# Watch box for ten wristwatches

**Who and why**
- Collectors with up to ten watches, who want to see them, keep guests and children from handling them, and store small jewellery with them.
- It is a tabletop box with a viewing window in its lid, a key lock for the watches and a drawer.

**Goals**
- Shows ten watches side by side, each up to 50 mm across, 18 mm thick and 170 g.
- Takes closed bracelets of 160 to 180 mm inside length.
- The drawer holds six rings, ten pairs of cufflinks, two spare straps, a bracelet and loose change, 0.8 kg in all. Rings and cufflinks come fully into view.
- A charging lead can be led in from behind: USB type A plug, grip 16 x 8 mm.

**Targets and constraints**
- Closed, with the key out: at most 370 wide, 270 deep and 160 mm high, to suit a dresser shelf.
- Empty mass: 4 kg at most.
- The lid lifts with 5 N or less at its front edge and stays open unaided.
- The open lid survives a careless backward push of 40 N at its free edge.
- A knock doesn't undo the lock.
- The box doesn't tip with the loaded drawer open.
- Dust stays off the watches; polished furniture isn't marked.
- Dry indoor use, handled daily.

**Business**
- 5,000 a year.
- Factory cost of 45 euros, for a shop price near 150.

**Maker**
- A case-making firm with wood, covering and sewing rooms. Outside suppliers offer glass, plastics moulding and extrusion, sheet metal, casting, turning, wire work, printing, laser cutting and plating.

# The design

## Ten watches on a dresser shelf

A 50 mm watch needs some air beside it, so I set the pitch at 58 mm. Along the strap, a cushion and its cell need 98 mm a row.

| Layout | Size needed | Verdict |
|---|---|---|
| One row of ten | 580 mm wide | over 370 |
| Three rows | 294 mm deep before walls | over 270 |
| Two rows of five, drawer below | 290 x 196 mm before margins and walls | chosen |

The case becomes 330 x 230 x 140 mm. A second drawer layer of about 42 mm would take it to 182 mm, over the 160 allowed.

The walls are 12 mm MDF. At 18 mm, walls and lid rails would add about 0.57 kg and break the 4 kg limit. The cost aim rules out solid hardwood and hide: MDF wrapped in 0.6 mm imitation leather hides every joint and needs no lacquer outside.

## Hanging a watch with its clasp

A cushion lying on a floor would rest on the clasp and tilt the watch. I hang it instead. Each has a flat ABS blade, 3 mm thick, whose two lugs lie in notches of the tray. That leaves 20 mm below the cushion. The blade is central, so the cushion hangs the same either way up.

The cushion is 78 x 26 mm in section, 186 mm round. With its foam squeezed to half it measures 62 x 15.5 mm, or 142 mm round, which brackets the 160 to 180 mm bracelets.

The tray is 12 mm thick. Its notches are 9 mm deep, with 3 mm under each lug and 6 mm between neighbouring notches.

## A lid that stays up and lifts lightly

The window is 290 x 190 mm. Toughened glass, 3 mm thick, resists scratches better than acrylic and weighs 0.46 kg. The lid comes to about 0.86 kg, so lifting its front edge takes 0.86 x 9.81 / 2 = 4.2 N.

| Way to hold it | Result |
|---|---|
| Ribbon | hangs over the watches when shut |
| Friction hinges that hold at any angle | add another 4.2 N to the lift: over 5 N |
| Quadrant hinges with sliding stays | chosen: shut, the stays vanish into the rims; little added drag |

The stays stop the lid at 92 degrees, with its weight behind the pins. Shut, each stay sinks into a pocket in the side wall and another in the lid. The lid's pocket is 22.1 mm deep, which sets the 23.8 mm rails.

A 40 N push acts 230 mm from the pins: 9.2 N m. The line between a stay's ends passes 14.6 mm from the pins, so with a push at the middle each stay carries 9,200 / (2 x 14.6) = 315 N. Its middle bows 10.9 mm off that line. Bending gives 315 x 10.9 / (1.5 x 5² / 6) = 549 MPa, and tension adds 42. Full-hard 301 stainless, which yields near 965 MPa, bears that; mild strip wouldn't. If one hinge took it all, its stay would see about 1,180 MPa and yield. The 3 mm zinc leaf sees about 195 MPa beside its slot, which is close to its yield.

The rear rims lie 0.5 mm low on both halves. A thin flap of imitation leather folds into that gap and covers the hinge joint.

## A lock inside a 12 mm wall

A stock box lock with a 10 mm case would leave 1 mm of wood a side. My die-cast case fits a 7.8 mm mortise, which leaves 2.1 mm. The key slides a forked bolt round the neck of a stud in the lid, so that the stud's head can't pass. A sprung lever bars the bolt at both ends of its travel, so a knock has to lift the lever before it can move the bolt.

## A wide, shallow drawer

The drawer box is 301.6 mm wide and 207.5 mm deep, and someone will draw it by one pull. A PTFE runner in a groove of its base holds it to 0.25 mm a side, so that it doesn't wedge. PTFE tapes carry it; ball slides would cost width and money.

Two beech dowels stop it after 155 mm, with 52 mm still guided. Rings and cufflinks lie in the front half, so they come right out. With 0.5 mm of vertical play, the front sinks 0.5 x 163 / 52 = 1.6 mm; the 3 mm feet keep it off the table.

## Pieces and processes at 5,000 a year

| Pieces | Material | Process and what it asks |
|---|---|---|
| Walls, rails, floors, drawer, under-frame | MDF 4, 6, 12 mm | CNC router, second set-up on edge for hardware; stock thicknesses, round pocket ends |
| Tray plate | veneered MDF | routed, lacquered; cutter radius in corners |
| Beads, guide strips; dowels | MDF; beech | sawn plain sections |
| Wraps, flap, lid lining | imitation leather | steel-rule die, folded by hand; mitred corners, a 15 mm lap at the back |
| Other linings; dividers; base sheet, brake pads | suede cloth on card; covered board; felt | steel-rule die |
| Cushion covers; foam; blade | cloth; polyurethane; ABS | sewn; moulded; injection moulded |
| Cable plug | thermoplastic rubber | injection moulded, then slit with a knife |
| Hinge leaves, lock case, bolt, key, keyhole plate, pulls | zinc | die-cast; draft, thin even walls |
| Stays; lever and lock cover | 301 stainless; brass | blanked |
| Stud; lever spring | brass; stainless wire | turned; coiled |

One outer and one inner leaf make either hinge, so two casting dies serve both hands.

**Bought:** pane, screws, rivets, spring pins, stud insert, thread, grommet, feet and PTFE strips.

## Order of assembly

1. Glue the walls round the middle floor; add guides, tapes and brake pads, then the bottom.
2. Wrap the body; fit lock, keyhole plate, lining, grommet, under-frame and tray.
3. Build and wrap the lid; add insert, pane, beads, lining and stud.
4. Pin the hinges with their stays, screw them to both halves, and glue on the flap.
5. Build the drawer, slide it in, then glue the stop dowels from below. Base sheet and feet follow.
6. Stuff the cushions, close their seams and hang them in. Press the cable plug into the grommet.

## Check against the brief

| Target | Verdict |
|---|---|
| 370 x 270 x 160 mm | met: 331 x 241 x 140 over stitches, pulls and hinges |
| Ten watches, 50 x 18 mm, 170 g | met: 8 mm between cases, 12 mm under the pane; tray laid out for 20 N, or 1 N a lug: 1 x 4.5 / (20 x 3² / 6) = 0.15 MPa in the ledge, where MDF bears about 20 |
| Bracelets 160 to 180 mm | to be tested for grip |
| Drawer contents, 0.8 kg | met: eight ring rolls, 12 cells, two strap bays, bracelet bay, scoop; laid out for 10 N, which at mid-width bends the base's 3 mm at the runner groove by 10 x 295 / 4 / (207.5 x 3² / 6) = 2.4 MPa |
| Rings and cufflinks in view | met: they fill the front 96 mm of the bays, and 140 mm comes out |
| USB grip 16 x 8 mm | met: 18 x 10 opening, once its plug is pulled out |
| 4 kg | met: about 3.6 (MDF 2.4, glass 0.46, the rest 0.7) |
| Lift 5 N, stays open | stays open at 92 degrees; the lift is 4.2 N without a damper, to be measured again with it and the stronger hinges |
| 40 N on open lid | not met yet: the stays bear a push at the middle, but the leaves come near yield, the screws sit in MDF, and a push at one corner loads one hinge more; unless it is held, the box tips back well before 40 N. Leaves, stays and screws must be sized for one hinge taking all 9.2 N m, then tested; thicker leaves may ask for taller rails |
| Lock stays shut when knocked | to be tested |
| No tipping | met, even with the load all in the drawer's front half: 1.5 kg x 100 mm against 2.9 kg x 92 mm about the front feet |
| Dust | not met yet; the flap covers the joint. An open 18 x 10 cable hole would let dust in under the watches, so a rubber plug closes it, slit to its edge to go round the lead. The lid's rims have no seal: the dust test has to show whether they need one |
| Furniture unmarked | only rubber feet touch; to be tested on lacquer |
| Dry indoor use, handled daily | not shown: a number of openings has to be agreed with the buyer, then flap, stays, lock and drawer tapes worn through it |
| 45 euros | not costed; wrapped MDF, shared hinge castings and plain tapes serve it, but pieces and hand work must be priced before release |

Trade-offs I accept:
- The lock doesn't hold the drawer.
- The rear 53 mm of the drawer's bays stays under the case.
- The stop dowels are glued, so the drawer can't be taken out.
- The wrap's lap at one rear corner has to be skived, or it stands proud.

Still open: the brake pads give an estimated 4 N against a 15 N loaded drawer, so it runs out once the box tilts by about 15 degrees. It needs a catch or a stronger brake before release; without one, the box must be carried level.

## A glass lid that can still fall on fingers

Nothing slows the lid; the hand must lower it. If it slips, 0.86 kg lands on fingers. It needs a damper that brakes only its closing, since the lift has just 0.8 N to spare; room for it in the 12 mm rims has to be worked out.

A question for the buyer: may the instructions ask for a wall just behind the open lid, to catch it? On the open lid, 40 N x 341 mm gives 13.6 N m; even the full box resists with less than 6.1 kg x 9.81 x 92 mm = 5.5 N m, as the open lid's weight lies behind the rear feet.

The model below has no damper, stronger hinges, or drawer catch or stronger brake yet. These, the buyer's answers, the pricing and the tests named above hold up release.

design.py (build123d, millimetres) builds the pieces and their assembly, and ends with product, the parts list, where each made piece names the folder of its shop programs. Part 1 of 2:

FILE: design.py
"""Ten-watch box: wrapped MDF case, glass lid on quadrant hinges, lever lock, hanging cushions and a drawer."""
from math import acos, asin, cos, degrees, radians, sin, sqrt

from build123d import *


# Case and lid
WIDTH, DEPTH, RIM = 330, 230, 111
LID_HEIGHT, LID_ANGLE = 29, 92
LIP = 46.5  # lower edge of the front wall
FOOT, FOOT_Y = (12, 3), 92  # rubber feet, which keep the open drawer off the table
BORDER, WINDOW_R = 20, 3
WALL, PANEL, DRAWER_WALL, DRAWER_BASE = 12, 4, 6, 6  # MDF
SKIN, FLAP, CLOTH, FELT = 0.6, 0.4, 1, 1.5  # imitation leather, its skived flap, lining, base sheet
TURN_IN, TURN_UNDER, LAP, SEAM = 4, 18, 15, 0.2  # turned edges and lapped ends of the wraps
PLAY = 0.2  # fits in wood
PANE, PANE_ROOM, BEAD = 3, 1.2, 3
PORT, PORT_WALL, PORT_R, PORT_Z = (18, 10), 1.5, 2, 72  # passes the grip of a USB type A plug
PLUG_FACE, PLUG_SKIRT, PLUG_LIP = 1.5, 8, 1  # closes the port; a fingernail pulls it out by the lip
STITCH, THREAD, LID_STITCH, FOOT_STITCH = 3.5, 0.6, 4, 8  # the rows at the back and round the foot's sides
TOP, BOTTOM_Z = RIM - SKIN, FOOT[1] + SKIN
INNER_W, INNER_D = WIDTH - 2 * (SKIN + WALL), DEPTH - 2 * (SKIN + WALL)
REBATE = WALL - DRAWER_WALL - 2 * SKIN  # the sides end where the drawer front begins
SIDE_LENGTH = INNER_D + 2 * REBATE
WALL_HEIGHT, FRONT_HEIGHT, RAIL_HEIGHT = TOP - BOTTOM_Z, TOP - LIP - SKIN, LID_HEIGHT - 2 * SKIN - PANEL
FLOOR_Z = LIP + PANEL  # underside of the middle floor
FLOOR = (INNER_W + 2 * (REBATE - PLAY), SIDE_LENGTH - 2 * PLAY)
PANE_Z = RAIL_HEIGHT - PANE  # from the lid's rim to the pane
BEAD_WIDTH = BORDER - WALL - SKIN - 1

# Tray and cushions
COLUMNS, PITCH, ROW_Y = 5, 58, 49
TRAY_Z, CELL, NOTCH = 96, (43, 86), (52, 20)
TRAY_THICK, NOTCH_DEPTH = 12, 9
CELL_R = 1.6  # the cutter's radius in cells and notches
CUSHION_LENGTH, CUSHION_WIDTH, PIPING, LUG_WIDTH = 78, 42, 0.4, 19
CUSHION_HEIGHT, CORE = 26, (44, 3)  # 186 round, and 142 with its foam squeezed to half
ALLOWANCE, HEM = 6, 2.5  # of every seam in a cushion's cover; an end panel's fold
FOAM_WIDTH = CUSHION_WIDTH - 2 * (HEM + CLOTH)
STRIP_Z = FLOOR_Z + PANEL + CLOTH
STRIP_HEIGHT = TRAY_Z - TRAY_THICK - STRIP_Z
TRAY = (INNER_W - 2 * (CLOTH + PLAY), INNER_D - 2 * (CLOTH + PLAY))
CELLS = [(PITCH * (i - (COLUMNS - 1) / 2), y) for y in (-ROW_Y, ROW_Y) for i in range(COLUMNS)]
STRIPS = [PITCH * (i - COLUMNS / 2) for i in range(COLUMNS + 1)]

# Quadrant hinges, measured from the pin and from the middle of the long arm
ARM_LENGTH, ARM_WIDTH, ARM_DEPTH, KNUCKLE_R = 43, 8, 10.5, 2.5
LEAF = 3  # cast thick, to bear a hand's 40 N on the open lid
LEAF_TOP = 0.5  # leaves and rear rims lie this low: the flap folds between them, and the lid shuts on its other three rims
PIN, BORE = 2.5, 2.7
KNUCKLES, KNUCKLE_PLAY = (2, 8.5, 21.5, 28), 0.25
STAY_R, STAY_WIDTH, STAY_THICK, STAY_PLAY = 25.5, 5, 1.5, 0.25
STAY_HEAD, STAY_PIN, STAY_DROP = (9, 2.5), (2, 4), 56  # T head, cross pin, degrees that it sinks
POCKET_WIDTH, POCKET_REACH = 5, 33
SCREW, SCREW_LENGTH, SCREW_HOLE, PILOT = 2.5, 16, 3.2, 1.8
FLAP_WIDTH, FLAP_R = 302, 8
HINGE_X, LEAF_SEAT = (INNER_W + WALL) / 2, LEAF_TOP + LEAF
LEAF_SCREWS = [(0, ARM_WIDTH / 2 - ARM_LENGTH), (11.5, -SKIN - WALL / 2), (24, -SKIN - WALL / 2)]
RECESS = LEAF_SEAT - SKIN
STAY_FOOT = degrees(asin((LEAF_SEAT + STAY_PIN[0] / 2) / STAY_R))
BODY_POCKET = STAY_R * sin(radians(STAY_FOOT + STAY_DROP)) + STAY_WIDTH / 2 - SKIN
STAY_SHUT = radians(LID_ANGLE - STAY_DROP)
LID_POCKET = (STAY_R + STAY_HEAD[0] / 2) * sin(STAY_SHUT) + (LEAF_SEAT + STAY_HEAD[1]) * cos(STAY_SHUT) - SKIN + PLAY

# Lock, measured from the key's axis
KEY_DROP, KEYHOLE, KEY_SLOT, POST = 15.5, 5, (3.2, 6), 2.5
ESCUTCHEON, ESCUTCHEON_Z = (40, 15, 1.5), -1.3
SELVEDGE, SELVEDGE_SUNK, LOCK_SCREW_X = (48, 8, 1.5), 0.1, 20
COLLAR, STUD_HEAD = 7.5, 3.6
PRONG, PRONG_X, PRONG_HOLE = (2, 2.8), 12, 2.5  # the plate is centred on the key while its glue sets
STUD_NECK, STUD_THREAD, STUD_RELIEF, STUD_LENGTH = 2, (3, 8), (0.35, 1.9), 8
STUD_COLLAR, STUD_SEAT, SEAT_BORE = 0.6, 1, 8  # the collar is sunk, and stays 0.5 clear of the lock
INSERT, INSERT_PILOT = (6, 12), 4.8
STUD_PLAY = 0.4  # round the stud, for a lid that shuts out of line
CASE_WIDTH, CASE_FOOT, CASE_WALL, CASE_ROOM, COVER = 30, -7.5, 1, 4.6, 0.8
CAST_DRAFT, DRAFT, CAST_R = 1.5, 0.5, 0.3
PEG, PEG_HEAD = 1.6, (2.2, 0.6)
PEGS = [(x, z) for x in (-12.5, 12.5) for z in (-4.5, 11.5)]
MORTISE, MORTISE_R = (33, 7.8, 24), 2.6
THROW, BOLT_Z, BOLT_BAR, BOLT_TAIL, FORK, BOLT_PLAY = 3, 4, 3.2, -9.8, 2.5, 0.15
BARREL, BIT_R, BIT_THICK, KEY_LENGTH, BOW = 4.2, 5.5, 2.4, 16, (12, 6, 2.4)
LEVER, PIVOT, EYE, LEVER_WEB, BELLY_Z, LIFT = 1.5, (-11.5, 5.2), 2.2, 1.4, 3.7, 5  # the right key lifts it by 5 degrees
LEVER_ROOM = (-0.2, 10.2)
STUMP, STUMP_X = (1.2, 1.6), 7  # on the bolt, level with the lever's pivot
TEETH, GATE_PLAY = (1.2, 0.6), 0.5  # the upper tooth bars the stump at rest, the lower one if the lever is lifted too far
SPRING, SPRING_WIRE, SPRING_X, SPRING_FREE = 2, 0.25, 6.5, 7.8
KEY_BORE, FORK_LEAD = (2.7, 7.5), 0.5
BIT_PLAY = 0.15  # the key leaves the bolt this short of its end wall
BOW_Z = KEY_LENGTH + BOW[1] / 2 + 1
CASE_TOP = KEY_DROP - SELVEDGE_SUNK - SELVEDGE[2]
STUD_NECK_Z = tuple(STUD_SEAT + KEY_DROP - CASE_TOP + z for z in (-PLAY, BOLT_PLAY + FORK + STUD_PLAY))
BIT_SWEEP = sqrt(BIT_R**2 - BOLT_Z**2)
KEY_STALL = 180 - degrees(acos((BOLT_Z - BIT_THICK / 2) / (BIT_R - BIT_THICK / 2)))  # turned the wrong way, the bit meets the bolt's underside
SHELF = CASE_ROOM / 2 - LEVER - 2 * BOLT_PLAY  # the lever lies before this face of case and bolt
SPRING_SEAT = (SPRING_X, PIVOT[1] + EYE, (CASE_ROOM - SPRING) / 2 - BOLT_PLAY)
SPRING_LENGTH = CASE_TOP - SPRING_SEAT[1]

# Drawer
FRONT_Z, FRONT_TOP = 3, 46
PULL_X, PULL, PULL_PROUD, PULL_BOW = 102.5, (30, 8, 2.2), 9, 2.7  # a pull's height is from the board under the wrap
POST_X, PULL_POST, PULL_SCREW, PULL_TAP, PULL_SINK = 10, 5, 2.5, 5.4, 1.8
PULL_HEAD, CLEARANCE = 5.6, 3
GUIDE, TAPE, DRAWER_PLAY, SIDE_PLAY = (12, PANEL), 0.5, 0.5, 1
DRAWER_DEPTH, DRAWER_REBATE, TRAVEL = 207.5, 3, 155  # fully out, 52 of it is still guided
RUNNER, GROOVE_DEPTH = (12, 3), 3
DOWEL, DOWEL_HOLE, DOWELS = 8, 8.1, [(x, -92) for x in (-60, 60)]
PAD, PAD_Y, PAD_SQUEEZE = (20, 12, 3), 86, 0.5  # two felt pads hold the shut drawer with about 4 N
DIVIDER, DIVIDER_HEIGHT, RING_BAY, LINK_CELL = 3, 22, 60, (32, 30)
LINK_COLUMNS, LINK_ROWS, ROLLS, ROLL, SCOOP_R = 4, 3, 8, 12, 18  # cells and rolls lie in the front half, which comes right out
DRAWER_WIDTH, DRAWER_Y = INNER_W - 2 * (SIDE_PLAY + SKIN), (DRAWER_DEPTH - SIDE_LENGTH) / 2
DRAWER_Z, PULL_Z = BOTTOM_Z + PANEL + TAPE, (FRONT_Z + FRONT_TOP) / 2
DRAWER_HEIGHT = LIP - TAPE - DRAWER_PLAY - SKIN - DRAWER_Z
END_LENGTH, PAD_SEAT = DRAWER_WIDTH - 2 * (DRAWER_WALL - DRAWER_REBATE), PAD[2] - SIDE_PLAY - PAD_SQUEEZE
BAYS = (DRAWER_WIDTH - 2 * (DRAWER_WALL + CLOTH), DRAWER_DEPTH - 2 * (DRAWER_WALL + CLOTH))
PULL_SCREWS = [x + dx for x in (-PULL_X, PULL_X) for dx in (-POST_X, POST_X)]
GRID = (LINK_COLUMNS * (LINK_CELL[0] + DIVIDER) - DIVIDER, LINK_ROWS * (LINK_CELL[1] + DIVIDER) - DIVIDER)
GRID_AT = (RING_BAY + DIVIDER + (GRID[0] - BAYS[0]) / 2, (GRID[1] - BAYS[1]) / 2)
LINK_SPINES, LINK_STRIPS = ([(size + DIVIDER) * (i / n - 0.5) for i in range(1, n)] for size, n in zip(GRID, (LINK_COLUMNS, LINK_ROWS)))
DIVIDERS = [GRID_AT[0] + x * (GRID[0] + DIVIDER) / 2 for x in (-1, 1)]
DIVIDERS.append((DIVIDERS[1] + (BAYS[0] + DIVIDER) / 2) / 2)  # between the two strap bays

ON, UNDER = (Align.CENTER, Align.CENTER, Align.MIN), (Align.CENTER, Align.CENTER, Align.MAX)
HANGS = (Align.CENTER, Align.MAX, Align.MIN)
BACK, LEFT, FRONT, RIGHT = 0, 90, 180, 270
FLOOR_GROOVE, BOTTOM_REBATE = (FLOOR_Z + PANEL + PLAY - TOP, PANEL + PLAY), (PANEL - WALL_HEIGHT, PANEL)
WINDOW_CORNERS = [Pos(x * (WIDTH / 2 - BORDER - WINDOW_R), y * (DEPTH / 2 - BORDER - WINDOW_R)) * Rot(0, 0, 90 * i) for i, (x, y) in enumerate(((1, 1), (-1, 1), (-1, -1), (1, -1)))]
BASE_REBATE = (DRAWER_BASE - DRAWER_HEIGHT, DRAWER_BASE)


def side_place(side, length, width):
    """The middle of one side of a rectangle, y pointing outward."""
    return Rot(0, 0, side) * Pos(0, (width if side in (BACK, FRONT) else length) / 2)


def wall_place(side, length=WIDTH - 2 * SKIN, width=DEPTH - 2 * SKIN, z=-SKIN):
    """A board below the rim of body, lid or drawer."""
    return side_place(side, length, width) * Pos(0, 0, z) * Rot(90, 0, 0)


def leaf_place(hand):
    return Pos(-hand * HINGE_X, DEPTH / 2)


def leaf_screws(hand):
    return [(hand * (x - HINGE_X), DEPTH / 2 + y) for x, y in LEAF_SCREWS]


# Boards: the outer face lies on z = 0, the rim on y = 0

def board(length, height, thick=WALL, depth=REBATE, rebated=False, grooves=()):
    with BuildPart() as p:
        Box(length, height, thick, align=HANGS)
        if rebated:
            with Locations([(x * (length - thick) / 2, 0, thick - depth) for x in (-1, 1)]):
                Box(thick, height, depth, align=HANGS, mode=Mode.SUBTRACT)
        for y, width in grooves:
            with Locations((0, y, thick - depth)):
                Box(length, width, depth, align=HANGS, mode=Mode.SUBTRACT)
    return p.part


def slab(length, width, thick):
    with BuildPart() as p:
        Box(length, width, thick, align=ON)
    return p.part


def leaf_outline(hand, play=0, rear=-KNUCKLE_R - KNUCKLE_PLAY, end=KNUCKLES[-1]):
    r, tip, edge = ARM_WIDTH / 2 + play, ARM_WIDTH / 2 - ARM_LENGTH, -ARM_DEPTH - play
    with BuildSketch() as s:
        with BuildLine():
            Polyline((-hand * r, tip), (-hand * r, rear), (hand * end, rear), (hand * end, edge + r))
            RadiusArc((hand * end, edge + r), (hand * (end - r), edge), hand * r)
            Polyline((hand * (end - r), edge), (hand * r, edge), (hand * r, tip))
            RadiusArc((hand * r, tip), (-hand * r, tip), hand * r)
        make_face()
    return s.sketch


def hinge_recess(hand):
    return leaf_place(hand) * Pos(0, 0, -LEAF_SEAT) * leaf_outline(hand, PLAY, ARM_WIDTH / 2 + 1, KNUCKLES[-1] + 2)


def hinged(blank, side, pocket=0):
    """A wall or rail with its share of the hinge recesses, the pilot holes and a stay's pocket."""
    rim = wall_place(side).inverse()
    with BuildPart() as p:
        add(blank)
        if side == BACK:
            Box(WIDTH, LEAF_TOP, WALL, align=HANGS, mode=Mode.SUBTRACT)
        for hand in (1, -1):
            extrude(rim * hinge_recess(hand), RECESS, dir=(0, 1, 0), mode=Mode.SUBTRACT)
            with Locations(rim * Pos(0, 0, -SKIN)), Locations(leaf_screws(hand)):
                Hole(PILOT / 2, SCREW_LENGTH + 1)
        if pocket:
            with BuildSketch(Plane(rim).offset(-SKIN)), Locations((-HINGE_X, DEPTH / 2), (HINGE_X, DEPTH / 2)):
                SlotOverall(2 * POCKET_REACH, POCKET_WIDTH, rotation=90)
            extrude(amount=-pocket, mode=Mode.SUBTRACT)
    return p.part


def keyhole(eye=KEYHOLE):
    with BuildSketch() as s:
        Circle(eye / 2)
        with Locations((0, -KEY_SLOT[1] / 2)):
            RectangleRounded(*KEY_SLOT, 0.5)
    return s.sketch


def key_way():
    """The opening in wall and wrap behind the keyhole plate."""
    with BuildSketch() as s, Locations((0, (KEYHOLE / 2 - KEY_SLOT[1]) / 2)):
        SlotOverall(KEYHOLE / 2 + KEY_SLOT[1] + 2, KEYHOLE + 1, rotation=90)
    return s.sketch


def port(play=PORT_WALL):
    with BuildSketch() as s:
        RectangleRounded(PORT[0] + 2 * play, PORT[1] + 2 * play, PORT_R + play)
    return s.sketch


def pad_seat(hand):
    with BuildSketch(Plane.XY.offset(WALL)) as s, Locations((hand * PAD_Y, PULL_Z - TOP)):
        SlotOverall(PAD[0] + 2 * PLAY, PAD[1] + 2 * PLAY)
    return s.sketch


def make_left_side():
    with BuildPart() as p:
        add(hinged(board(SIDE_LENGTH, WALL_HEIGHT, grooves=(FLOOR_GROOVE, BOTTOM_REBATE)), LEFT, BODY_POCKET))
        extrude(pad_seat(1), -PAD_SEAT, mode=Mode.SUBTRACT)
    return p.part


def make_right_side():
    return mirror(make_left_side(), Plane.YZ)


def make_back():
    with BuildPart() as p:
        add(hinged(board(WIDTH - 2 * SKIN, WALL_HEIGHT, rebated=True, grooves=(FLOOR_GROOVE, BOTTOM_REBATE)), BACK))
        extrude(Pos(0, PORT_Z - TOP) * port(), WALL, mode=Mode.SUBTRACT)
    return p.part


def make_front():
    rim = Plane((0, 0, WALL / 2), (1, 0, 0), (0, 1, 0))
    with BuildPart() as p:
        add(board(WIDTH - 2 * SKIN, FRONT_HEIGHT, rebated=True, grooves=(FLOOR_GROOVE,)))
        with BuildSketch(), Locations((0, SKIN - KEY_DROP)):
            add(key_way())
            with Locations((-PRONG_X, ESCUTCHEON_Z), (PRONG_X, ESCUTCHEON_Z)):
                Circle(PRONG_HOLE / 2)
        extrude(amount=WALL, mode=Mode.SUBTRACT)
        with BuildSketch(rim):
            SlotOverall(SELVEDGE[0] + 2 * PLAY, SELVEDGE[1] + 2 * PLAY)
        extrude(amount=CASE_TOP - KEY_DROP + SKIN, mode=Mode.SUBTRACT)
        with BuildSketch(rim):
            RectangleRounded(*MORTISE[:2], MORTISE_R)
        extrude(amount=-MORTISE[2], mode=Mode.SUBTRACT)
        with Locations(rim), GridLocations(2 * LOCK_SCREW_X, 0, 2, 1):
            Hole(PILOT / 2, SCREW_LENGTH + 1)
    return p.part


def make_floor():
    return slab(*FLOOR, PANEL)


def make_bottom():
    with BuildPart() as p:
        Box(*FLOOR, PANEL, align=ON)
        with Locations(DOWELS):
            Hole(DOWEL_HOLE / 2)
    return p.part


def make_guide_strip():
    return slab(INNER_D, *GUIDE)


def make_left_rail():
    return hinged(board(SIDE_LENGTH, RAIL_HEIGHT), RIGHT, LID_POCKET)


def make_right_rail():
    return mirror(make_left_rail(), Plane.YZ)


def make_back_rail():
    return hinged(board(WIDTH - 2 * SKIN, RAIL_HEIGHT, rebated=True), BACK)


def make_front_rail():
    with BuildPart() as p:
        add(board(WIDTH - 2 * SKIN, RAIL_HEIGHT, rebated=True))
        with Locations(Plane((0, 0, WALL / 2), (1, 0, 0), (0, 1, 0))):
            CounterBoreHole(INSERT_PILOT / 2, SEAT_BORE / 2, STUD_SEAT - SKIN, INSERT[1] + 1)
    return p.part


def make_top_frame():
    with BuildPart() as p:
        with BuildSketch():
            Rectangle(WIDTH - 2 * SKIN, DEPTH - 2 * SKIN)
            RectangleRounded(WIDTH - 2 * (BORDER - SKIN), DEPTH - 2 * (BORDER - SKIN), WINDOW_R + SKIN, mode=Mode.SUBTRACT)
        extrude(amount=PANEL)
    return p.part


def bead(length):
    with BuildPart() as p:
        with BuildSketch():
            Trapezoid(length, BEAD_WIDTH, 45, rotation=180)
        extrude(amount=BEAD)
    return p.part


def make_long_bead():
    return bead(INNER_W)


def make_short_bead():
    return bead(INNER_D)


def make_pane():
    return slab(INNER_W - 2 * PANE_ROOM, INNER_D - 2 * PANE_ROOM, PANE)


# Wraps and linings. Openings for hardware are knifed to their recesses once a wrap is glued on

def folded(path, thick, radius=None):
    """The section of a sheet whose outer face follows the path, the sheet on its left."""
    with BuildSketch() as s:
        with BuildLine():
            FilletPolyline(path, radius=(radius or thick) + thick)
            offset(amount=thick, side=Side.LEFT)
        make_face()
    return s.sketch


def flanges(length, width, path, thick=SKIN, relief=None, sides=(BACK, LEFT, FRONT, RIGHT)):
    """Mitred flanges round a rectangle; the path gives (inward, up). With a relief the last fold stops short of the corners."""
    bend, reach = 2 * thick, max(u for u, _ in path)
    section, parts = Plane.YZ * folded([(-u, z) for u, z in path], thick), []
    for side in sides:
        half = (length if side in (BACK, FRONT) else width) / 2 - SEAM
        edge = [(half - bend, 0), (half - bend, -bend)]
        if relief is None:
            edge += [(half - reach, -reach)]
        else:
            edge += [(half - reach + bend, bend - reach), (half - reach - relief, bend - reach), (half - reach - relief, -reach)]
        with BuildPart() as p:
            extrude(section, half, both=True)
            with BuildSketch():
                Polygon(*[(-x, y) for x, y in edge], *edge[::-1], align=None)
            extrude(amount=RIM, both=True, mode=Mode.INTERSECT)
        parts.append(side_place(side, length, width) * p.part)
    return parts


def band(length, width, height, wall=WALL, dip=0):
    """A wrap round four walls and over their rims, the rear one lower by the dip. It is laid from the middle of the front,
    and a lap at the back takes up its stretch; the lap is skived, but drawn full thick"""
    bend, rim, x, y = 2 * SKIN, wall + 2 * SKIN, length / 2, width / 2
    over = y + SKIN + SEAM / 2
    with BuildPart() as p:
        with BuildSketch(Plane.XY.offset(-bend)):
            RectangleRounded(length, width, bend)
            offset(amount=-SKIN, mode=Mode.SUBTRACT)
            with Locations((-x, y)):
                Rectangle(2 * (bend + SEAM), 2 * (bend + SEAM), mode=Mode.SUBTRACT)
            add(folded([(LAP - x, over), (-x, over), (-x, y - TURN_IN)], SKIN))
        extrude(amount=2 * bend - height)
        with Locations((0, y, 0)):
            Box(length - 2 * (bend + SEAM), 2 * bend, bend + dip, align=UNDER, mode=Mode.SUBTRACT)
        for sides, z in (((LEFT, FRONT, RIGHT), 0), ((BACK,), -dip)):
            add(flanges(length, width, [(0, -TURN_IN), (0, z), (rim, z), (rim, -TURN_IN)], relief=0, sides=sides))
    return p.part


def hinged_band(height):
    with BuildPart() as p:
        add(band(WIDTH, DEPTH, height, dip=LEAF_TOP))
        for hand in (1, -1):
            extrude(hinge_recess(hand), LEAF_SEAT, dir=(0, 0, 1), mode=Mode.SUBTRACT)
    return p.part

def make_body_wrap():
    bend, foot, lip, mouth = 2 * SKIN, FOOT[1] - RIM, LIP - RIM, -SIDE_LENGTH / 2 - SKIN
    with BuildPart() as p:
        add(hinged_band(-foot))
        add(flanges(WIDTH, DEPTH, [(TURN_UNDER, foot), (0, foot), (0, foot + TURN_IN)], sides=(BACK, LEFT, RIGHT)))
        with Locations((0, mouth + bend, lip + bend)):  # drawer opening
            Box(WIDTH, WALL, RIM, align=(Align.CENTER, Align.MAX, Align.MAX), mode=Mode.SUBTRACT)
        under = folded([(-DEPTH / 2, lip + TURN_IN), (-DEPTH / 2, lip), (-INNER_D / 2, lip)], SKIN)
        extrude(Plane.YZ * under, INNER_W / 2 - PLAY, both=True)
        tab = Pos(0, 0, foot + bend + SEAM) * folded([(INNER_W / 2, mouth), (WIDTH / 2, mouth), (WIDTH / 2, mouth + TURN_IN)], SKIN)
        extrude([tab.face(), mirror(tab, Plane.YZ, mode=Mode.PRIVATE).face()], lip - foot - TURN_IN, dir=(0, 0, 1))
        with BuildSketch(), Locations((0, -(INNER_D + WALL) / 2)):
            SlotOverall(SELVEDGE[0] + 2 * PLAY, SELVEDGE[1] + 2 * PLAY)
        extrude(amount=-SKIN, mode=Mode.SUBTRACT)
        with BuildSketch(Plane.XZ.offset(DEPTH / 2)), Locations((0, -KEY_DROP)):
            add(key_way())
            with Locations((-PRONG_X, ESCUTCHEON_Z), (PRONG_X, ESCUTCHEON_Z)):
                Circle(PRONG[0])
        extrude(amount=-SKIN, mode=Mode.SUBTRACT)
        extrude(Pos(0, DEPTH / 2, PORT_Z - RIM) * (Plane.XZ * port()), SKIN, mode=Mode.SUBTRACT)
    return p.part

def make_lid_wrap():
    bed = PANEL + 2 * SKIN - LID_HEIGHT  # the pane lies on the turned edge
    path = [(SKIN + WALL + 1, bed), (BORDER, bed), (BORDER, -LID_HEIGHT), (0, -LID_HEIGHT), (0, TURN_IN - LID_HEIGHT)]
    with BuildPart() as p:
        add(hinged_band(LID_HEIGHT))
        add(flanges(WIDTH, DEPTH, path, relief=WINDOW_R + SEAM))
        with BuildSketch(Plane.XY.offset(-LID_HEIGHT)), Locations(WINDOW_CORNERS):  # the mitres run on to the window's round corners
            Rectangle(WINDOW_R + 3 * SKIN, WINDOW_R + 3 * SKIN, align=(Align.MIN, Align.MIN))
            Circle(WINDOW_R, mode=Mode.SUBTRACT)
            Rectangle(BORDER, SEAM * sqrt(2), rotation=45, mode=Mode.SUBTRACT)
        extrude(amount=SKIN)
        with Locations((0, -(INNER_D + WALL) / 2)):
            Hole(SEAT_BORE / 2, SKIN)
    return p.part


def make_corner_patch():
    """Covers a corner of the window, between the wrap's turned edges."""
    r = WINDOW_R + SKIN
    with BuildPart() as p:
        extrude(folded([(r, -2 * SEAM), (r, r), (-2 * SEAM, r)], SKIN, WINDOW_R), PANEL + SKIN, dir=(0, 0, 1))
    return p.part


def folded_tray(length, width, path, thick):
    with BuildPart() as p:
        Box(length - 4 * thick, width - 4 * thick, thick, align=ON)
        add(flanges(length, width, path, thick))
    return p.part


def lining(length, width, height):
    return folded_tray(length, width, [(TURN_IN, 0), (0, 0), (0, height)], CLOTH)


def make_body_lining():
    with BuildPart() as p:
        add(lining(INNER_W, INNER_D, RIM - TURN_IN - FLOOR_Z - PANEL))
        extrude(Pos(0, INNER_D / 2, PORT_Z - FLOOR_Z - PANEL) * (Plane.XZ * port()), CLOTH, mode=Mode.SUBTRACT)
    return p.part


def make_lid_lining():
    with BuildPart() as p:
        add(lining(INNER_W, INNER_D, PANE_Z - BEAD - TURN_IN))
        with BuildSketch():
            RectangleRounded(WIDTH - 2 * BORDER, DEPTH - 2 * BORDER, WINDOW_R)
        extrude(amount=CLOTH, mode=Mode.SUBTRACT)
    return p.part


def make_base_sheet():
    return slab(WIDTH - 2 * TURN_UNDER, FLOOR[1] / 2 + DEPTH / 2 - TURN_UNDER, FELT)


def make_hinge_flap():
    """About the hinge pins, with the lid open."""
    a, drop, land = radians(LID_ANGLE), LEAF_TOP, WALL + 2 * SKIN
    corner = (drop * (1 + cos(a)) / sin(a), -drop)
    tip = (drop * sin(a) - land * cos(a), drop * cos(a) + land * sin(a))
    with BuildPart() as p:
        extrude(Plane.YZ * folded([(-land, -drop), corner, tip], FLAP, FLAP_R), FLAP_WIDTH / 2, both=True)
    return p.part


def stitches(length):
    count = int(length / STITCH)
    with BuildPart() as p:
        with BuildSketch():
            with GridLocations(STITCH, 0, count, 1):
                SlotOverall(STITCH - THREAD, THREAD)
            with Locations((0, -THREAD / 3)):  # the two threads, which run on through the leather, as one strand
                Rectangle((count - 1) * STITCH, THREAD / 3)
        extrude(amount=THREAD / 2, both=True)
    return p.part


def make_long_seam():
    return stitches(WIDTH - 4 * SKIN)


def make_lid_seam():
    return stitches(DEPTH - 4 * SKIN)


def make_foot_seam():
    return stitches(SIDE_LENGTH + WALL / 2)


def make_grommet():
    # lines the cable port in the back
    with BuildPart() as p:
        extrude(port(PORT_WALL - PLAY), -SKIN - WALL - CLOTH)
        extrude(port(2 * PORT_WALL), 1)
        extrude(port(0), 2 * WALL, both=True, mode=Mode.SUBTRACT)
    return p.part


def make_cable_plug():
    """A rubber cup, drawn as squeezed into the grommet. Its knifed slit runs down to the edge, so that it goes round a lead."""
    with BuildPart() as p:
        extrude(port(2 * PORT_WALL + PLUG_LIP), PLUG_FACE)
        extrude(port(0), -PLUG_SKIRT)
        extrude(port(-PORT_WALL), -PLUG_SKIRT, mode=Mode.SUBTRACT)
        with Locations((0, -2, 0)):
            Box(SEAM, PORT[1] + 2, 2 * WALL, align=(Align.CENTER, Align.MIN, Align.CENTER), mode=Mode.SUBTRACT)
    return p.part


# Tray and cushions

def make_tray_plate():
    with BuildPart() as p:
        Box(*TRAY, TRAY_THICK, align=ON)
        with BuildSketch(), Locations(CELLS):
            RectangleRounded(*CELL, CELL_R)
        extrude(amount=TRAY_THICK, mode=Mode.SUBTRACT)
        with BuildSketch(Plane.XY.offset(TRAY_THICK)), Locations(CELLS):
            RectangleRounded(*NOTCH, CELL_R)
        extrude(amount=-NOTCH_DEPTH, mode=Mode.SUBTRACT)
    return p.part


def slotted(length, height, thick, slots, width):
    """A strip with halving slots in its edge y = 0."""
    with BuildPart() as p:
        with BuildSketch():
            Rectangle(length, height, align=HANGS[:2])
            for x in slots:
                with Locations((x, 0)):
                    SlotCenterToCenter(height, width, rotation=90, mode=Mode.SUBTRACT)
        extrude(amount=thick / 2, both=True)
    return p.part


def make_long_strip():
    return slotted(TRAY[0], STRIP_HEIGHT, PANEL, STRIPS, PANEL + PLAY)


def make_cross_strip():
    return slotted(TRAY[1], STRIP_HEIGHT, PANEL, [0], PANEL + PLAY)


def make_cushion_core():
    """A flat blade in the cushion's middle, so that it hangs the same either way up."""
    with BuildPart() as p:
        with BuildSketch(Plane.XZ) as plan:
            Rectangle(CORE[0], CUSHION_WIDTH - 2 * CLOTH)
            Rectangle(LUG_WIDTH, NOTCH[0] - 4 * PLAY)
            fillet(plan.vertices(), 1.5)
        extrude(amount=CORE[1] / 2, both=True)
    return p.part


def cushion_outline(inset):
    with BuildSketch() as s:
        SlotOverall(CUSHION_LENGTH - 2 * inset, CUSHION_HEIGHT - 2 * inset)
    return s.sketch


def sleeve_pad():
    """What the sleeve goes round; the slit takes the allowances of its cross seam."""
    with BuildPart() as p:
        with BuildSketch():
            add(cushion_outline(CLOTH))
            with Locations((0, -CUSHION_HEIGHT / 2)):
                SlotOverall(2 * (ALLOWANCE - CLOTH), 2 * CLOTH + SEAM, rotation=90, mode=Mode.SUBTRACT)
        extrude(amount=FOAM_WIDTH / 2, both=True)
    return p.part


def make_cushion_foam():
    """Its raised ends back the end panels, inside the seams."""
    with BuildPart() as p:
        add(sleeve_pad())
        extrude(cushion_outline(ALLOWANCE + CLOTH), CUSHION_WIDTH / 2 - CLOTH, both=True)
        Box(*CORE, CUSHION_WIDTH, mode=Mode.SUBTRACT)
    return p.part


def make_cushion_sleeve():
    """Its edges and both ends are turned in, as seam allowances; the ends are sewn together underneath."""
    with BuildPart() as p:
        add(sleeve_pad())
        offset(amount=CLOTH)
        add(sleeve_pad(), mode=Mode.SUBTRACT)
        extrude(cushion_outline(ALLOWANCE), CUSHION_WIDTH, both=True, mode=Mode.SUBTRACT)
    return p.part


def panel_pad():
    """What the end panel is folded round."""
    return extrude(Pos(0, 0, CLOTH) * cushion_outline(CLOTH - PIPING), HEM - 2 * CLOTH)


def lug_slot():
    with BuildSketch() as s:
        SlotCenterToCenter(LUG_WIDTH, CORE[1] + 2 * PLAY)
    return s.sketch


def make_end_panel():
    """Its allowance is turned under and lies on the sleeve's; the fold stands proud as piping."""
    with BuildPart() as p:
        add(panel_pad())
        offset(amount=CLOTH)
        add(panel_pad(), mode=Mode.SUBTRACT)
        extrude(Pos(0, 0, CLOTH) * cushion_outline(ALLOWANCE), HEM, mode=Mode.SUBTRACT)
        extrude(lug_slot(), CLOTH, mode=Mode.SUBTRACT)
    return p.part


# Hinges

def leaf(knuckles, drilled):
    """About the hinge pin, the short arm toward -x."""
    seat, root = Plane.XY.offset(-LEAF_SEAT), -KNUCKLE_R - 1
    with BuildPart() as p:
        with BuildSketch(seat) as plan:
            add(leaf_outline(-1))
            fillet(plan.vertices().sort_by_distance((-ARM_WIDTH / 2, -ARM_DEPTH))[0], 2 * CAST_R)
        extrude(amount=LEAF, taper=CAST_DRAFT)
        fillet(p.edges().group_by(Axis.Z)[-1], CAST_R)
        with BuildSketch(seat), Locations((0, -sqrt(STAY_R**2 - (LEAF_SEAT - LEAF / 2) ** 2))):
            RectangleRounded(STAY_THICK + 2 * STAY_PLAY, STAY_WIDTH + 4 * STAY_PLAY, CAST_R)
        extrude(amount=LEAF, taper=-CAST_DRAFT, mode=Mode.SUBTRACT)
        for a, b in knuckles:
            with BuildSketch(Plane.YZ.offset(-(a + b) / 2)) as knuckle:
                Polygon((0, 0), (-KNUCKLE_R, 0), (-KNUCKLE_R, -LEAF_TOP), (root, -LEAF_TOP), (root, -LEAF_SEAT), (0, -LEAF_SEAT), align=None)
                fillet(knuckle.vertices().sort_by_distance((-KNUCKLE_R, -LEAF_TOP))[0], CAST_R)
                Circle(KNUCKLE_R)
            extrude(amount=(b - a) / 2, both=True)
        with Locations([(-x, y, -LEAF_TOP) for x, y in LEAF_SCREWS]):
            CounterSinkHole(SCREW_HOLE / 2, SCREW, LEAF, 90)
        if drilled:
            with Locations(Plane.YZ):
                Hole(BORE / 2)
    return p.part


def make_outer_leaf(drilled=True):
    return mirror(leaf([KNUCKLES[:2], KNUCKLES[2:]], drilled), Plane.YZ)


def make_inner_leaf(drilled=True):
    return leaf([(KNUCKLES[1] + KNUCKLE_PLAY, KNUCKLES[2] - KNUCKLE_PLAY)], drilled)


def make_stay(drilled=True):
    """About the hinge pin, drawn out; x runs along the body's rim."""
    head = LID_ANGLE + degrees(asin(LEAF_SEAT / STAY_R))
    with BuildPart() as p:
        with BuildSketch():
            with BuildLine(mode=Mode.PRIVATE) as middle:
                CenterArc((0, 0), STAY_R, -STAY_FOOT, head + STAY_FOOT)
            SlotArc(middle.edge(), STAY_WIDTH)
            with Locations(Rot(0, 0, LID_ANGLE) * Pos(STAY_R, LEAF_SEAT + STAY_HEAD[1] / 2)):
                RectangleRounded(*STAY_HEAD, 0.8)
        extrude(amount=STAY_THICK / 2, both=True)
        if drilled:
            with Locations(middle.edge() @ 0):
                Hole(STAY_PIN[0] / 2)
    return p.part


# Lock: x along the front, y up, z toward the key

def make_lock_case(staked=True, drilled=True):
    face, room = CASE_ROOM / 2, CASE_WIDTH / 2 - CASE_WALL + BOLT_PLAY / 2
    channel, tail, stud = SPRING + 2 * BOLT_PLAY, BOLT_TAIL - BOLT_PLAY / 2, STUD_HEAD / 2 + 2 * STUD_PLAY
    rim = Plane((0, CASE_TOP + SELVEDGE[2], 0), (1, 0, 0), (0, 1, 0))
    with BuildPart() as p:
        with BuildSketch(), Locations((0, CASE_TOP + SELVEDGE[2] / 2)):
            Rectangle(SELVEDGE[0] + 1, SELVEDGE[2])
        extrude(amount=SELVEDGE[1] / 2, taper=DRAFT)
        mirror(about=Plane.XY)
        with BuildSketch(rim):
            SlotOverall(*SELVEDGE[:2])
        extrude(amount=-SELVEDGE[2], mode=Mode.INTERSECT)
        with Locations((0, CASE_FOOT, face)):
            Box(CASE_WIDTH, CASE_TOP + CASE_WALL - CASE_FOOT, CASE_ROOM + CASE_WALL, align=(Align.CENTER, Align.MIN, Align.MAX))
        with BuildSketch(Plane.XY.offset(face)) as hollow:  # room for key, bolt and stud
            ledge, guide = BOLT_Z - BOLT_PLAY, BOLT_Z + BOLT_BAR + BOLT_PLAY
            Polygon((tail, ledge), (room, ledge), (room, guide), (stud, guide), (stud, CASE_TOP), (tail, CASE_TOP), align=None)
            Circle(BIT_R + 2 * BOLT_PLAY)
            offset(amount=CASE_ROOM * sin(radians(CAST_DRAFT)), kind=Kind.INTERSECTION)
            fillet(hollow.vertices(), 2 * CAST_R)
        extrude(amount=-CASE_ROOM, taper=CAST_DRAFT, mode=Mode.SUBTRACT)
        fillet(p.edges().filter_by_position(Axis.Z, -face - 0.01, 0.01 - face), CAST_R)
        with BuildSketch(Plane.XY.offset(face)), Locations((0, LEVER_ROOM[1])):
            RectangleRounded(CASE_WIDTH - 2 * CASE_WALL, LEVER_ROOM[1] - LEVER_ROOM[0], 2 * CAST_R, align=HANGS[:2])
        extrude(amount=SHELF - face, taper=CAST_DRAFT, mode=Mode.SUBTRACT)
        with BuildSketch(Plane.XY.offset(face)), Locations((SPRING_X, CASE_TOP)):  # the spring's channel
            RectangleRounded(channel, SPRING_LENGTH + 1, CAST_R, align=HANGS[:2])
        extrude(amount=-channel, taper=CAST_DRAFT / 2, mode=Mode.SUBTRACT)
        with Locations((*PIVOT, SHELF)):
            Cylinder(PEG / 2, face - SHELF, align=ON)
        with BuildSketch(Plane.XY.offset(-face)):
            Circle(POST / 2)
        extrude(amount=CASE_ROOM + 1, taper=CAST_DRAFT / 2)
        with Locations([(x, y, face) for x, y in PEGS]):
            Cylinder(PEG / 2, COVER + (0 if staked else PEG_HEAD[1] * (PEG_HEAD[0] / PEG) ** 2), align=ON)
            if staked:
                with Locations((0, 0, COVER)):
                    Cylinder(PEG_HEAD[0] / 2, PEG_HEAD[1], align=ON)
        if drilled:
            with Locations(rim):
                Hole(STUD_HEAD / 2 + STUD_PLAY, SELVEDGE[2] + BOLT_PLAY)
            with Locations(rim), GridLocations(2 * LOCK_SCREW_X, 0, 2, 1):
                CounterSinkHole(SCREW_HOLE / 2, SCREW, SELVEDGE[2], 90)
    return p.part


def make_lock_cover():
    with BuildPart() as p:
        with BuildSketch():
            with Locations((0, CASE_TOP - BOLT_PLAY)):
                RectangleRounded(CASE_WIDTH, CASE_TOP - BOLT_PLAY - CASE_FOOT, 1, align=HANGS[:2])
            add(keyhole(BARREL + 2 * BOLT_PLAY), mode=Mode.SUBTRACT)  # the key's second bearing
            with Locations(PEGS):
                Circle(PEG / 2 + 0.1, mode=Mode.SUBTRACT)
        extrude(amount=COVER)
    return p.part


def make_bolt():
    """Drawn back. The key's bit works in the notch, and the stump stands in the lever's window."""
    right, tip, top, bar = CASE_WIDTH / 2 - CASE_WALL - THROW, -STUD_HEAD / 2 - 0.3, CASE_TOP - BOLT_PLAY, BOLT_Z + BOLT_BAR
    riser, face = -STUD_HEAD / 2 - STUD_PLAY - PLAY - THROW, CASE_ROOM / 2 - BOLT_PLAY
    with BuildPart() as p:
        with BuildSketch() as outline:
            Polygon((BOLT_TAIL, BOLT_Z), (right, BOLT_Z), (right, bar), (riser, bar), (riser, top - FORK), (tip - FORK_LEAD, top - FORK),
                    (tip, top - FORK + FORK_LEAD), (tip, top), (BOLT_TAIL, top), align=None)
            fillet(outline.vertices().group_by(Axis.X)[0] + outline.vertices().group_by(Axis.X)[-1], 2 * CAST_R)
            with Locations((-THROW / 2, BOLT_Z)):
                RectangleRounded(2 * (BIT_SWEEP + BIT_PLAY) - THROW, 2 * (BIT_R - BOLT_Z + 0.3), 0.4, mode=Mode.SUBTRACT)
        extrude(amount=face, both=True)
        with Locations((0, top - FORK, SHELF)):  # room for the lever
            Box(CASE_WIDTH, top, face, align=HANGS, mode=Mode.SUBTRACT)
        with BuildSketch(Plane.XY.offset(SHELF)), Locations((STUMP_X, PIVOT[1])):
            RectangleRounded(*STUMP, 0.2)
        extrude(amount=face - SHELF)
        with BuildSketch(Plane.XZ.offset(-top)):  # the fork that passes round the stud's neck
            SlotCenterToCenter(2 * THROW, STUD_NECK + 2 * STUD_PLAY)
        extrude(amount=FORK, mode=Mode.SUBTRACT)
    return p.part


def make_lever():
    """At rest on the bolt's stump. Lifted, its belly is the circle that the bit sweeps, and its gate lets the stump through."""
    middle, roof, top = STUMP_X + THROW / 2, PIVOT[1] + STUMP[1] / 2, PIVOT[1] + EYE
    window = (THROW + STUMP[0] + 4 * BOLT_PLAY, sum(TEETH) + STUMP[1] + 2 * GATE_PLAY)
    end, foot = middle + window[0] / 2 + LEVER_WEB, roof - window[1] - LEVER_WEB
    with BuildPart() as p:
        with BuildSketch() as outline:
            Polygon((PIVOT[0], BELLY_Z), (0, BELLY_Z), (0, foot), (end, foot), (end, top), (PIVOT[0], top), align=None)
            with Locations(Pos(PIVOT) * Rot(0, 0, -LIFT) * Pos(PIVOT).inverse()):
                Circle(BIT_R, mode=Mode.SUBTRACT)
            fillet(outline.vertices().sort_by(Axis.X)[2:], LEVER / 2)
            with Locations(PIVOT):
                Circle(EYE)
                Circle(PEG / 2 + 0.08, mode=Mode.SUBTRACT)
        extrude(amount=LEVER)
        with BuildSketch() as gate:
            with Locations((middle, roof)):
                Rectangle(*window, align=HANGS[:2])
            for y, tooth in zip((roof, roof - window[1]), TEETH):
                with Locations((middle, y)):
                    Rectangle(THROW - STUMP[0] - 2 * BIT_PLAY - 0.1, 2 * tooth, mode=Mode.SUBTRACT)
            fillet(gate.vertices(), 0.25)
        extrude(amount=LEVER, mode=Mode.SUBTRACT)
    return p.part


def make_lever_spring():
    with BuildPart() as p:
        with BuildSketch():
            Circle(SPRING / 2)
            Circle(SPRING / 2 - SPRING_WIRE, mode=Mode.SUBTRACT)
        extrude(amount=SPRING_LENGTH)
    return p.part


def make_key(drilled=True):
    with BuildPart() as p:
        Cylinder(BARREL / 2, KEY_LENGTH, align=ON)
        with BuildSketch(), Locations((0, -BIT_R / 2)):
            SlotOverall(BIT_R, BIT_THICK, rotation=90)
        extrude(amount=CASE_ROOM - 2 * PLAY)
        with BuildSketch(Plane.YZ), Locations((0, BOW_Z)):
            Circle(BOW[0] / 2)
            Circle(BOW[1] / 2, mode=Mode.SUBTRACT)
        extrude(amount=BOW[2] / 2, both=True)
        if drilled:
            Hole(KEY_BORE[0] / 2, KEY_BORE[1])
    return p.part


def make_stud():
    """The collar's back lies on z = 0, the head points up."""
    (neck, head), (cut, relief), length = STUD_NECK_Z, STUD_RELIEF, STUD_THREAD[1]
    r, shank = STUD_HEAD / 2, STUD_THREAD[0] / 2
    with BuildPart() as p:
        with BuildSketch(Plane.XZ):
            with BuildLine():
                Polyline((0, STUD_LENGTH), (0, -length), (shank - cut, -length), (shank, cut - length), (shank, -relief - cut), (shank - cut, -relief),
                         (shank - cut, 0), (COLLAR / 2, 0), (COLLAR / 2, STUD_COLLAR), (r, STUD_COLLAR), (r, neck), (STUD_NECK / 2, neck),
                         (STUD_NECK / 2, head), (r, head), (r, STUD_LENGTH - r))
                RadiusArc((r, STUD_LENGTH - r), (0, STUD_LENGTH), -r)
            make_face()
        revolve(axis=Axis.Z)
    return p.part


def make_keyhole_plate():
    with BuildPart() as p:
        with BuildSketch():
            with Locations((0, ESCUTCHEON_Z)):
                RectangleRounded(*ESCUTCHEON[:2], 0.6)
            add(keyhole(), mode=Mode.SUBTRACT)
        extrude(amount=ESCUTCHEON[2])
        chamfer(p.faces().sort_by(Axis.Z)[-1].outer_wire().edges(), 0.3)
        with Locations((-PRONG_X, ESCUTCHEON_Z), (PRONG_X, ESCUTCHEON_Z)):
            Cylinder(PRONG[0] / 2, PRONG[1], align=UNDER)
    return p.part


# Drawer: its box, guides

def make_drawer_side():
    return board(DRAWER_DEPTH, DRAWER_HEIGHT, DRAWER_WALL, DRAWER_REBATE, True, (BASE_REBATE,))

def make_drawer_back():
    return board(END_LENGTH, DRAWER_HEIGHT - DRAWER_BASE, DRAWER_WALL)


def make_drawer_inner_front():
    with BuildPart() as p:
        add(make_drawer_back())
        with Locations([(x, PULL_Z - DRAWER_Z - DRAWER_HEIGHT, DRAWER_WALL) for x in PULL_SCREWS]):
            CounterSinkHole(CLEARANCE / 2, PULL_HEAD / 2 + PULL_SINK, None, 90)
    return p.part


def stop_groove(x, y):
    """Its rear end meets the dowel that stands at x, y."""
    with BuildSketch() as s, Locations((x, y - DRAWER_Y + TRAVEL / 2 - 1)):
        SlotOverall(TRAVEL + DOWEL + 2, DOWEL + 1, rotation=90)
    return s.sketch


def make_drawer_base():
    """Underside up: a groove for the centre runner, and two closed ones for the stop dowels."""
    with BuildPart() as p:
        Box(END_LENGTH - 2 * PLAY, DRAWER_DEPTH, DRAWER_BASE, align=ON)
        with BuildSketch(Plane.XY.offset(DRAWER_BASE)):
            Rectangle(RUNNER[0] + DRAWER_PLAY, DRAWER_DEPTH)
            add([stop_groove(*at) for at in DOWELS])
        extrude(amount=-GROOVE_DEPTH, mode=Mode.SUBTRACT)
    return p.part

def make_drawer_cover():
    """Round the drawer's box and over its rims; it ends just above the running face."""
    depth, height = DRAWER_DEPTH + 2 * SKIN, DRAWER_HEIGHT + SKIN
    with BuildPart() as p:
        add(band(DRAWER_WIDTH + 2 * SKIN, depth, height + SKIN, DRAWER_WALL))
        with Locations((0, depth / 2, GROOVE_DEPTH - height)):
            Box(RUNNER[0] + 4, 4 * SKIN, GROOVE_DEPTH, align=UNDER, mode=Mode.SUBTRACT)
        with BuildSketch(Plane.XZ.offset(depth / 2)), Locations([(x, PULL_Z - DRAWER_Z - height) for x in PULL_SCREWS]):
            Circle(CLEARANCE)
        extrude(amount=-SKIN, mode=Mode.SUBTRACT)
    return p.part


def make_stop_dowel():
    with BuildPart() as p:
        Cylinder(DOWEL / 2, PANEL + GROOVE_DEPTH, align=ON)
    return p.part


def make_brake_pad():
    with BuildPart() as p:
        with BuildSketch():
            SlotOverall(*PAD[:2])
        extrude(amount=PAD[2])
    return p.part


def make_drawer_front():
    with BuildPart() as p:
        Box(WIDTH - 2 * SKIN, FRONT_TOP - FRONT_Z - 2 * SKIN, DRAWER_WALL, align=ON)
        with Locations([(x, 0) for x in PULL_SCREWS]):
            Hole(CLEARANCE / 2)
    return p.part


def make_drawer_wrap():
    """Its turned edges reach the screws, and the pulls' posts pass through it to stand on the board."""
    back, height = DRAWER_WALL + 2 * SKIN, FRONT_TOP - FRONT_Z
    with BuildPart() as p:
        add(folded_tray(WIDTH, height, [(TURN_IN, 0), (0, 0), (0, back), ((height - CLEARANCE) / 2, back)], SKIN))
        with Locations([(x, 0) for x in PULL_SCREWS]):
            Hole(PULL_POST / 2 + PLAY, SKIN)
    return p.part


def make_drawer_lining():
    return lining(BAYS[0] + 2 * CLOTH, BAYS[1] + 2 * CLOTH, DRAWER_HEIGHT + SKIN - TURN_IN - DRAWER_BASE)


def make_pull(tapped=True):
    length, height, thick = PULL
    with BuildPart() as p:
        with BuildSketch(Plane.XZ):
            with BuildLine():
                for z in (PULL_PROUD, PULL_PROUD - thick):
                    ThreePointArc((-length / 2, z - PULL_BOW), (0, z), (length / 2, z - PULL_BOW))
                for x in (-length / 2, length / 2):
                    Line((x, PULL_PROUD - PULL_BOW), (x, PULL_PROUD - PULL_BOW - thick))
            make_face()
        extrude(amount=height / 2, both=True)
        fillet(p.faces().filter_by(GeomType.CYLINDER).sort_by(Axis.Z)[-1].edges(), 0.4)
        with BuildSketch(), GridLocations(2 * POST_X, 0, 2, 1):
            Circle(PULL_POST / 2)
        extrude(amount=PULL_PROUD - PULL_BOW + 0.2, taper=-CAST_DRAFT)
        if tapped:
            with GridLocations(2 * POST_X, 0, 2, 1):
                Hole(PULL_SCREW / 2, PULL_TAP)
    return p.part


def make_divider():
    return slotted(BAYS[1], DIVIDER_HEIGHT, DIVIDER, [], DIVIDER)


def make_cell_spine():
    return slotted(GRID[1], DIVIDER_HEIGHT, DIVIDER, LINK_STRIPS, DIVIDER + PLAY)


def make_cell_strip():
    return slotted(GRID[0], DIVIDER_HEIGHT, DIVIDER, LINK_SPINES, DIVIDER + PLAY)


def make_cell_back():
    return slotted(GRID[0], DIVIDER_HEIGHT, DIVIDER, [], DIVIDER)


def make_ring_roll():
    with BuildPart() as p:
        with BuildSketch(Plane.YZ):
            Rectangle(ROLL, DIVIDER_HEIGHT - ROLL / 2, align=(Align.CENTER, Align.MIN))
            with Locations((0, DIVIDER_HEIGHT - ROLL / 2)):
                Circle(ROLL / 2)
        extrude(amount=RING_BAY / 2, both=True)
    return p.part


def make_scoop():
    half = (BAYS[1] - ROLLS * ROLL) / 2
    with BuildPart() as p:
        section = folded([(-half, DIVIDER_HEIGHT), (-half, 0), (half, 0), (half, DIVIDER_HEIGHT)], CLOTH, SCOOP_R)
        extrude(Plane.YZ * section, RING_BAY / 2, both=True)
    return p.part


# Bought parts

def screw(d, length, head):
    """Countersunk, 90 degrees."""
    with BuildPart() as p:
        Cone(d / 2, head / 2, (head - d) / 2, align=UNDER)
        Cylinder(d / 2, length, align=UNDER)
        for angle in (0, 90):
            Box(head / 2, head / 8, head / 5, rotation=(0, 0, angle), align=UNDER, mode=Mode.SUBTRACT)
    return p.part


def make_wood_screw():
    return screw(SCREW, SCREW_LENGTH, 2 * SCREW)


def make_pull_screw():
    return screw(PULL_SCREW, 16, PULL_HEAD)


def make_hinge_pin():
    grip = KNUCKLES[-1] - KNUCKLES[0]
    with BuildPart() as p:
        Cylinder(PIN / 2, grip, align=UNDER)
        with Locations(Pos(), Pos(0, 0, -grip) * Rot(180, 0, 0)):
            Cone(2.2, 0.8, 1.5, align=ON)
    return p.part


def make_stay_pin():
    """As fitted; free, it is 2.3 across."""
    with BuildPart() as p:
        with BuildSketch():
            Circle(STAY_PIN[0] / 2 + 0.02)
            Circle(STAY_PIN[0] / 2 - 0.4, mode=Mode.SUBTRACT)
            Rectangle(0.2, STAY_PIN[0], align=HANGS[:2], mode=Mode.SUBTRACT)
        extrude(amount=STAY_PIN[1])
    return p.part


def make_insert():
    with BuildPart() as p:
        Cylinder(INSERT[0] / 2, INSERT[1], align=UNDER)
        Hole(STUD_THREAD[0] / 2)
    return p.part


def make_foot():
    with BuildPart() as p:
        Cone(FOOT[0] / 2 - 1, FOOT[0] / 2, FOOT[1], align=UNDER)
    return p.part


def make_glide_tape():
    return slab(INNER_D, GUIDE[0], TAPE)


def make_runner():
    return slab(INNER_D, *RUNNER)


if __name__ == "__main__":
    axis = (0, DEPTH / 2, RIM)
    body = Pos(0, 0, RIM)
    lid = Pos(axis) * Rot(-LID_ANGLE, 0, 0) * Pos(0, -DEPTH / 2) * Rot(0, 180, 0)
    lock = Pos(0, -(INNER_D + WALL) / 2, RIM - KEY_DROP) * Rot(90, 0, 0)
    drawer = Pos(0, DRAWER_Y, DRAWER_Z + DRAWER_HEIGHT)
    bays = Pos(0, DRAWER_Y, DRAWER_Z + DRAWER_BASE + CLOTH)
    facia = Pos(0, -DEPTH / 2, PULL_Z)
    upright, along_y = Rot(90, 0, 0), Rot(0, 0, 90)
    stays = [Pos(axis) * Pos(x, 0, 0) * Rot(0, 0, -90) * upright for x in (-HINGE_X, HINGE_X)]
    cushions = [Pos(x, y, TRAY_Z - NOTCH_DEPTH + CORE[1] / 2) * along_y * upright for x, y in CELLS]
    ring_x, grid = (RING_BAY - BAYS[0]) / 2, bays * Pos(GRID_AT)
    track = Pos(0, (INNER_D - FLOOR[1]) / 2, BOTTOM_Z + PANEL)  # from the bottom's front edge
    guides = [side_place(side, INNER_W - GUIDE[0], INNER_D) for side in (LEFT, RIGHT)]

    def drawer_wall(side):
        return drawer * wall_place(side, DRAWER_WIDTH, DRAWER_DEPTH, 0)

    def seam_place(side):
        return side_place(side, WIDTH, DEPTH)

    guide, long_bead, short_bead, cross_strip = make_guide_strip(), make_long_bead(), make_short_bead(), make_cross_strip()
    core, foam, sleeve, end_panel = make_cushion_core(), make_cushion_foam(), make_cushion_sleeve(), make_end_panel()
    outer_leaf, inner_leaf, stay, stay_pin, hinge_pin = make_outer_leaf(), make_inner_leaf(), make_stay(), make_stay_pin(), make_hinge_pin()
    wood_screw, pull_screw, pull = make_wood_screw(), make_pull_screw(), make_pull()
    tape, dowel, pad, foot, patch = make_glide_tape(), make_stop_dowel(), make_brake_pad(), make_foot(), make_corner_patch()
    long_seam, lid_seam, foot_seam = make_long_seam(), make_lid_seam(), make_foot_seam()
    drawer_side, divider, cell_spine, cell_strip, ring_roll = make_drawer_side(), make_divider(), make_cell_spine(), make_cell_strip(), make_ring_roll()

    assembly = Compound(children=[
        Pos(0, 0, FLOOR_Z) * make_floor(),  # Floor-1
        Pos(0, 0, BOTTOM_Z) * make_bottom(),  # Bottom-1
        body * wall_place(LEFT) * make_left_side(),  # Left side-1
        body * wall_place(RIGHT) * make_right_side(),  # Right side-1
        body * wall_place(BACK) * make_back(),  # Back-1
        body * wall_place(FRONT) * make_front(),  # Front-1
        *[place * Pos(0, 0, LIP) * guide for place in guides],  # Guide strip
        *[level * place * tape for level in (Pos(0, 0, LIP - TAPE), track) for place in guides],  # Glide tape
        track * along_y * make_runner(),  # Runner-1
        *[Pos(*at, BOTTOM_Z) * dowel for at in DOWELS],  # Stop dowel
        *[body * wall_place(side) * Pos(hand * PAD_Y, PULL_Z - TOP, WALL - PAD_SEAT) * pad for side, hand in ((LEFT, 1), (RIGHT, -1))],  # Brake pad
        body * make_body_wrap(),  # Body wrap-1
        Pos(0, 0, FLOOR_Z + PANEL) * make_body_lining(),  # Body lining-1
        Pos(0, (DEPTH - FLOOR[1]) / 4 - TURN_UNDER / 2, BOTTOM_Z - FELT) * make_base_sheet(),  # Base sheet-1
        *[Pos(x * (WIDTH - TURN_UNDER) / 2, y, FOOT[1]) * foot for x in (-1, 1) for y in (-FOOT_Y, FOOT_Y)],  # Foot
        Pos(0, DEPTH / 2, PORT_Z) * Rot(-90, 0, 0) * make_grommet(),  # Grommet-1
        Pos(0, DEPTH / 2 + 1, PORT_Z) * Rot(-90, 0, 0) * make_cable_plug(),  # Cable plug-1
        Pos(0, 0, STRIP_Z + STRIP_HEIGHT) * upright * make_long_strip(),  # Long strip-1
        *[Pos(x, 0, STRIP_Z) * along_y * Rot(-90, 0, 0) * cross_strip for x in STRIPS],  # Cross strip
        Pos(0, 0, TRAY_Z - TRAY_THICK) * make_tray_plate(),  # Tray plate-1
        *[place * core for place in cushions],  # Cushion core
        *[place * foam for place in cushions],  # Cushion foam
        *[place * sleeve for place in cushions],  # Cushion sleeve
        *[place * Rot(0, a, 0) * Pos(0, 0, -CUSHION_WIDTH / 2) * end_panel for place in cushions for a in (0, 180)],  # End panel
        lid * wall_place(RIGHT) * make_left_rail(),  # Left rail-1
        lid * wall_place(LEFT) * make_right_rail(),  # Right rail-1
        lid * wall_place(BACK) * make_back_rail(),  # Back rail-1
        lid * wall_place(FRONT) * make_front_rail(),  # Front rail-1
        lid * Pos(0, 0, SKIN - LID_HEIGHT) * make_top_frame(),  # Top frame-1
        lid * make_lid_wrap(),  # Lid wrap-1
        *[lid * place * Pos(0, 0, SKIN - LID_HEIGHT) * patch for place in WINDOW_CORNERS],  # Corner patch
        lid * Pos(0, 0, -PANE_Z - PANE) * make_pane(),  # Pane-1
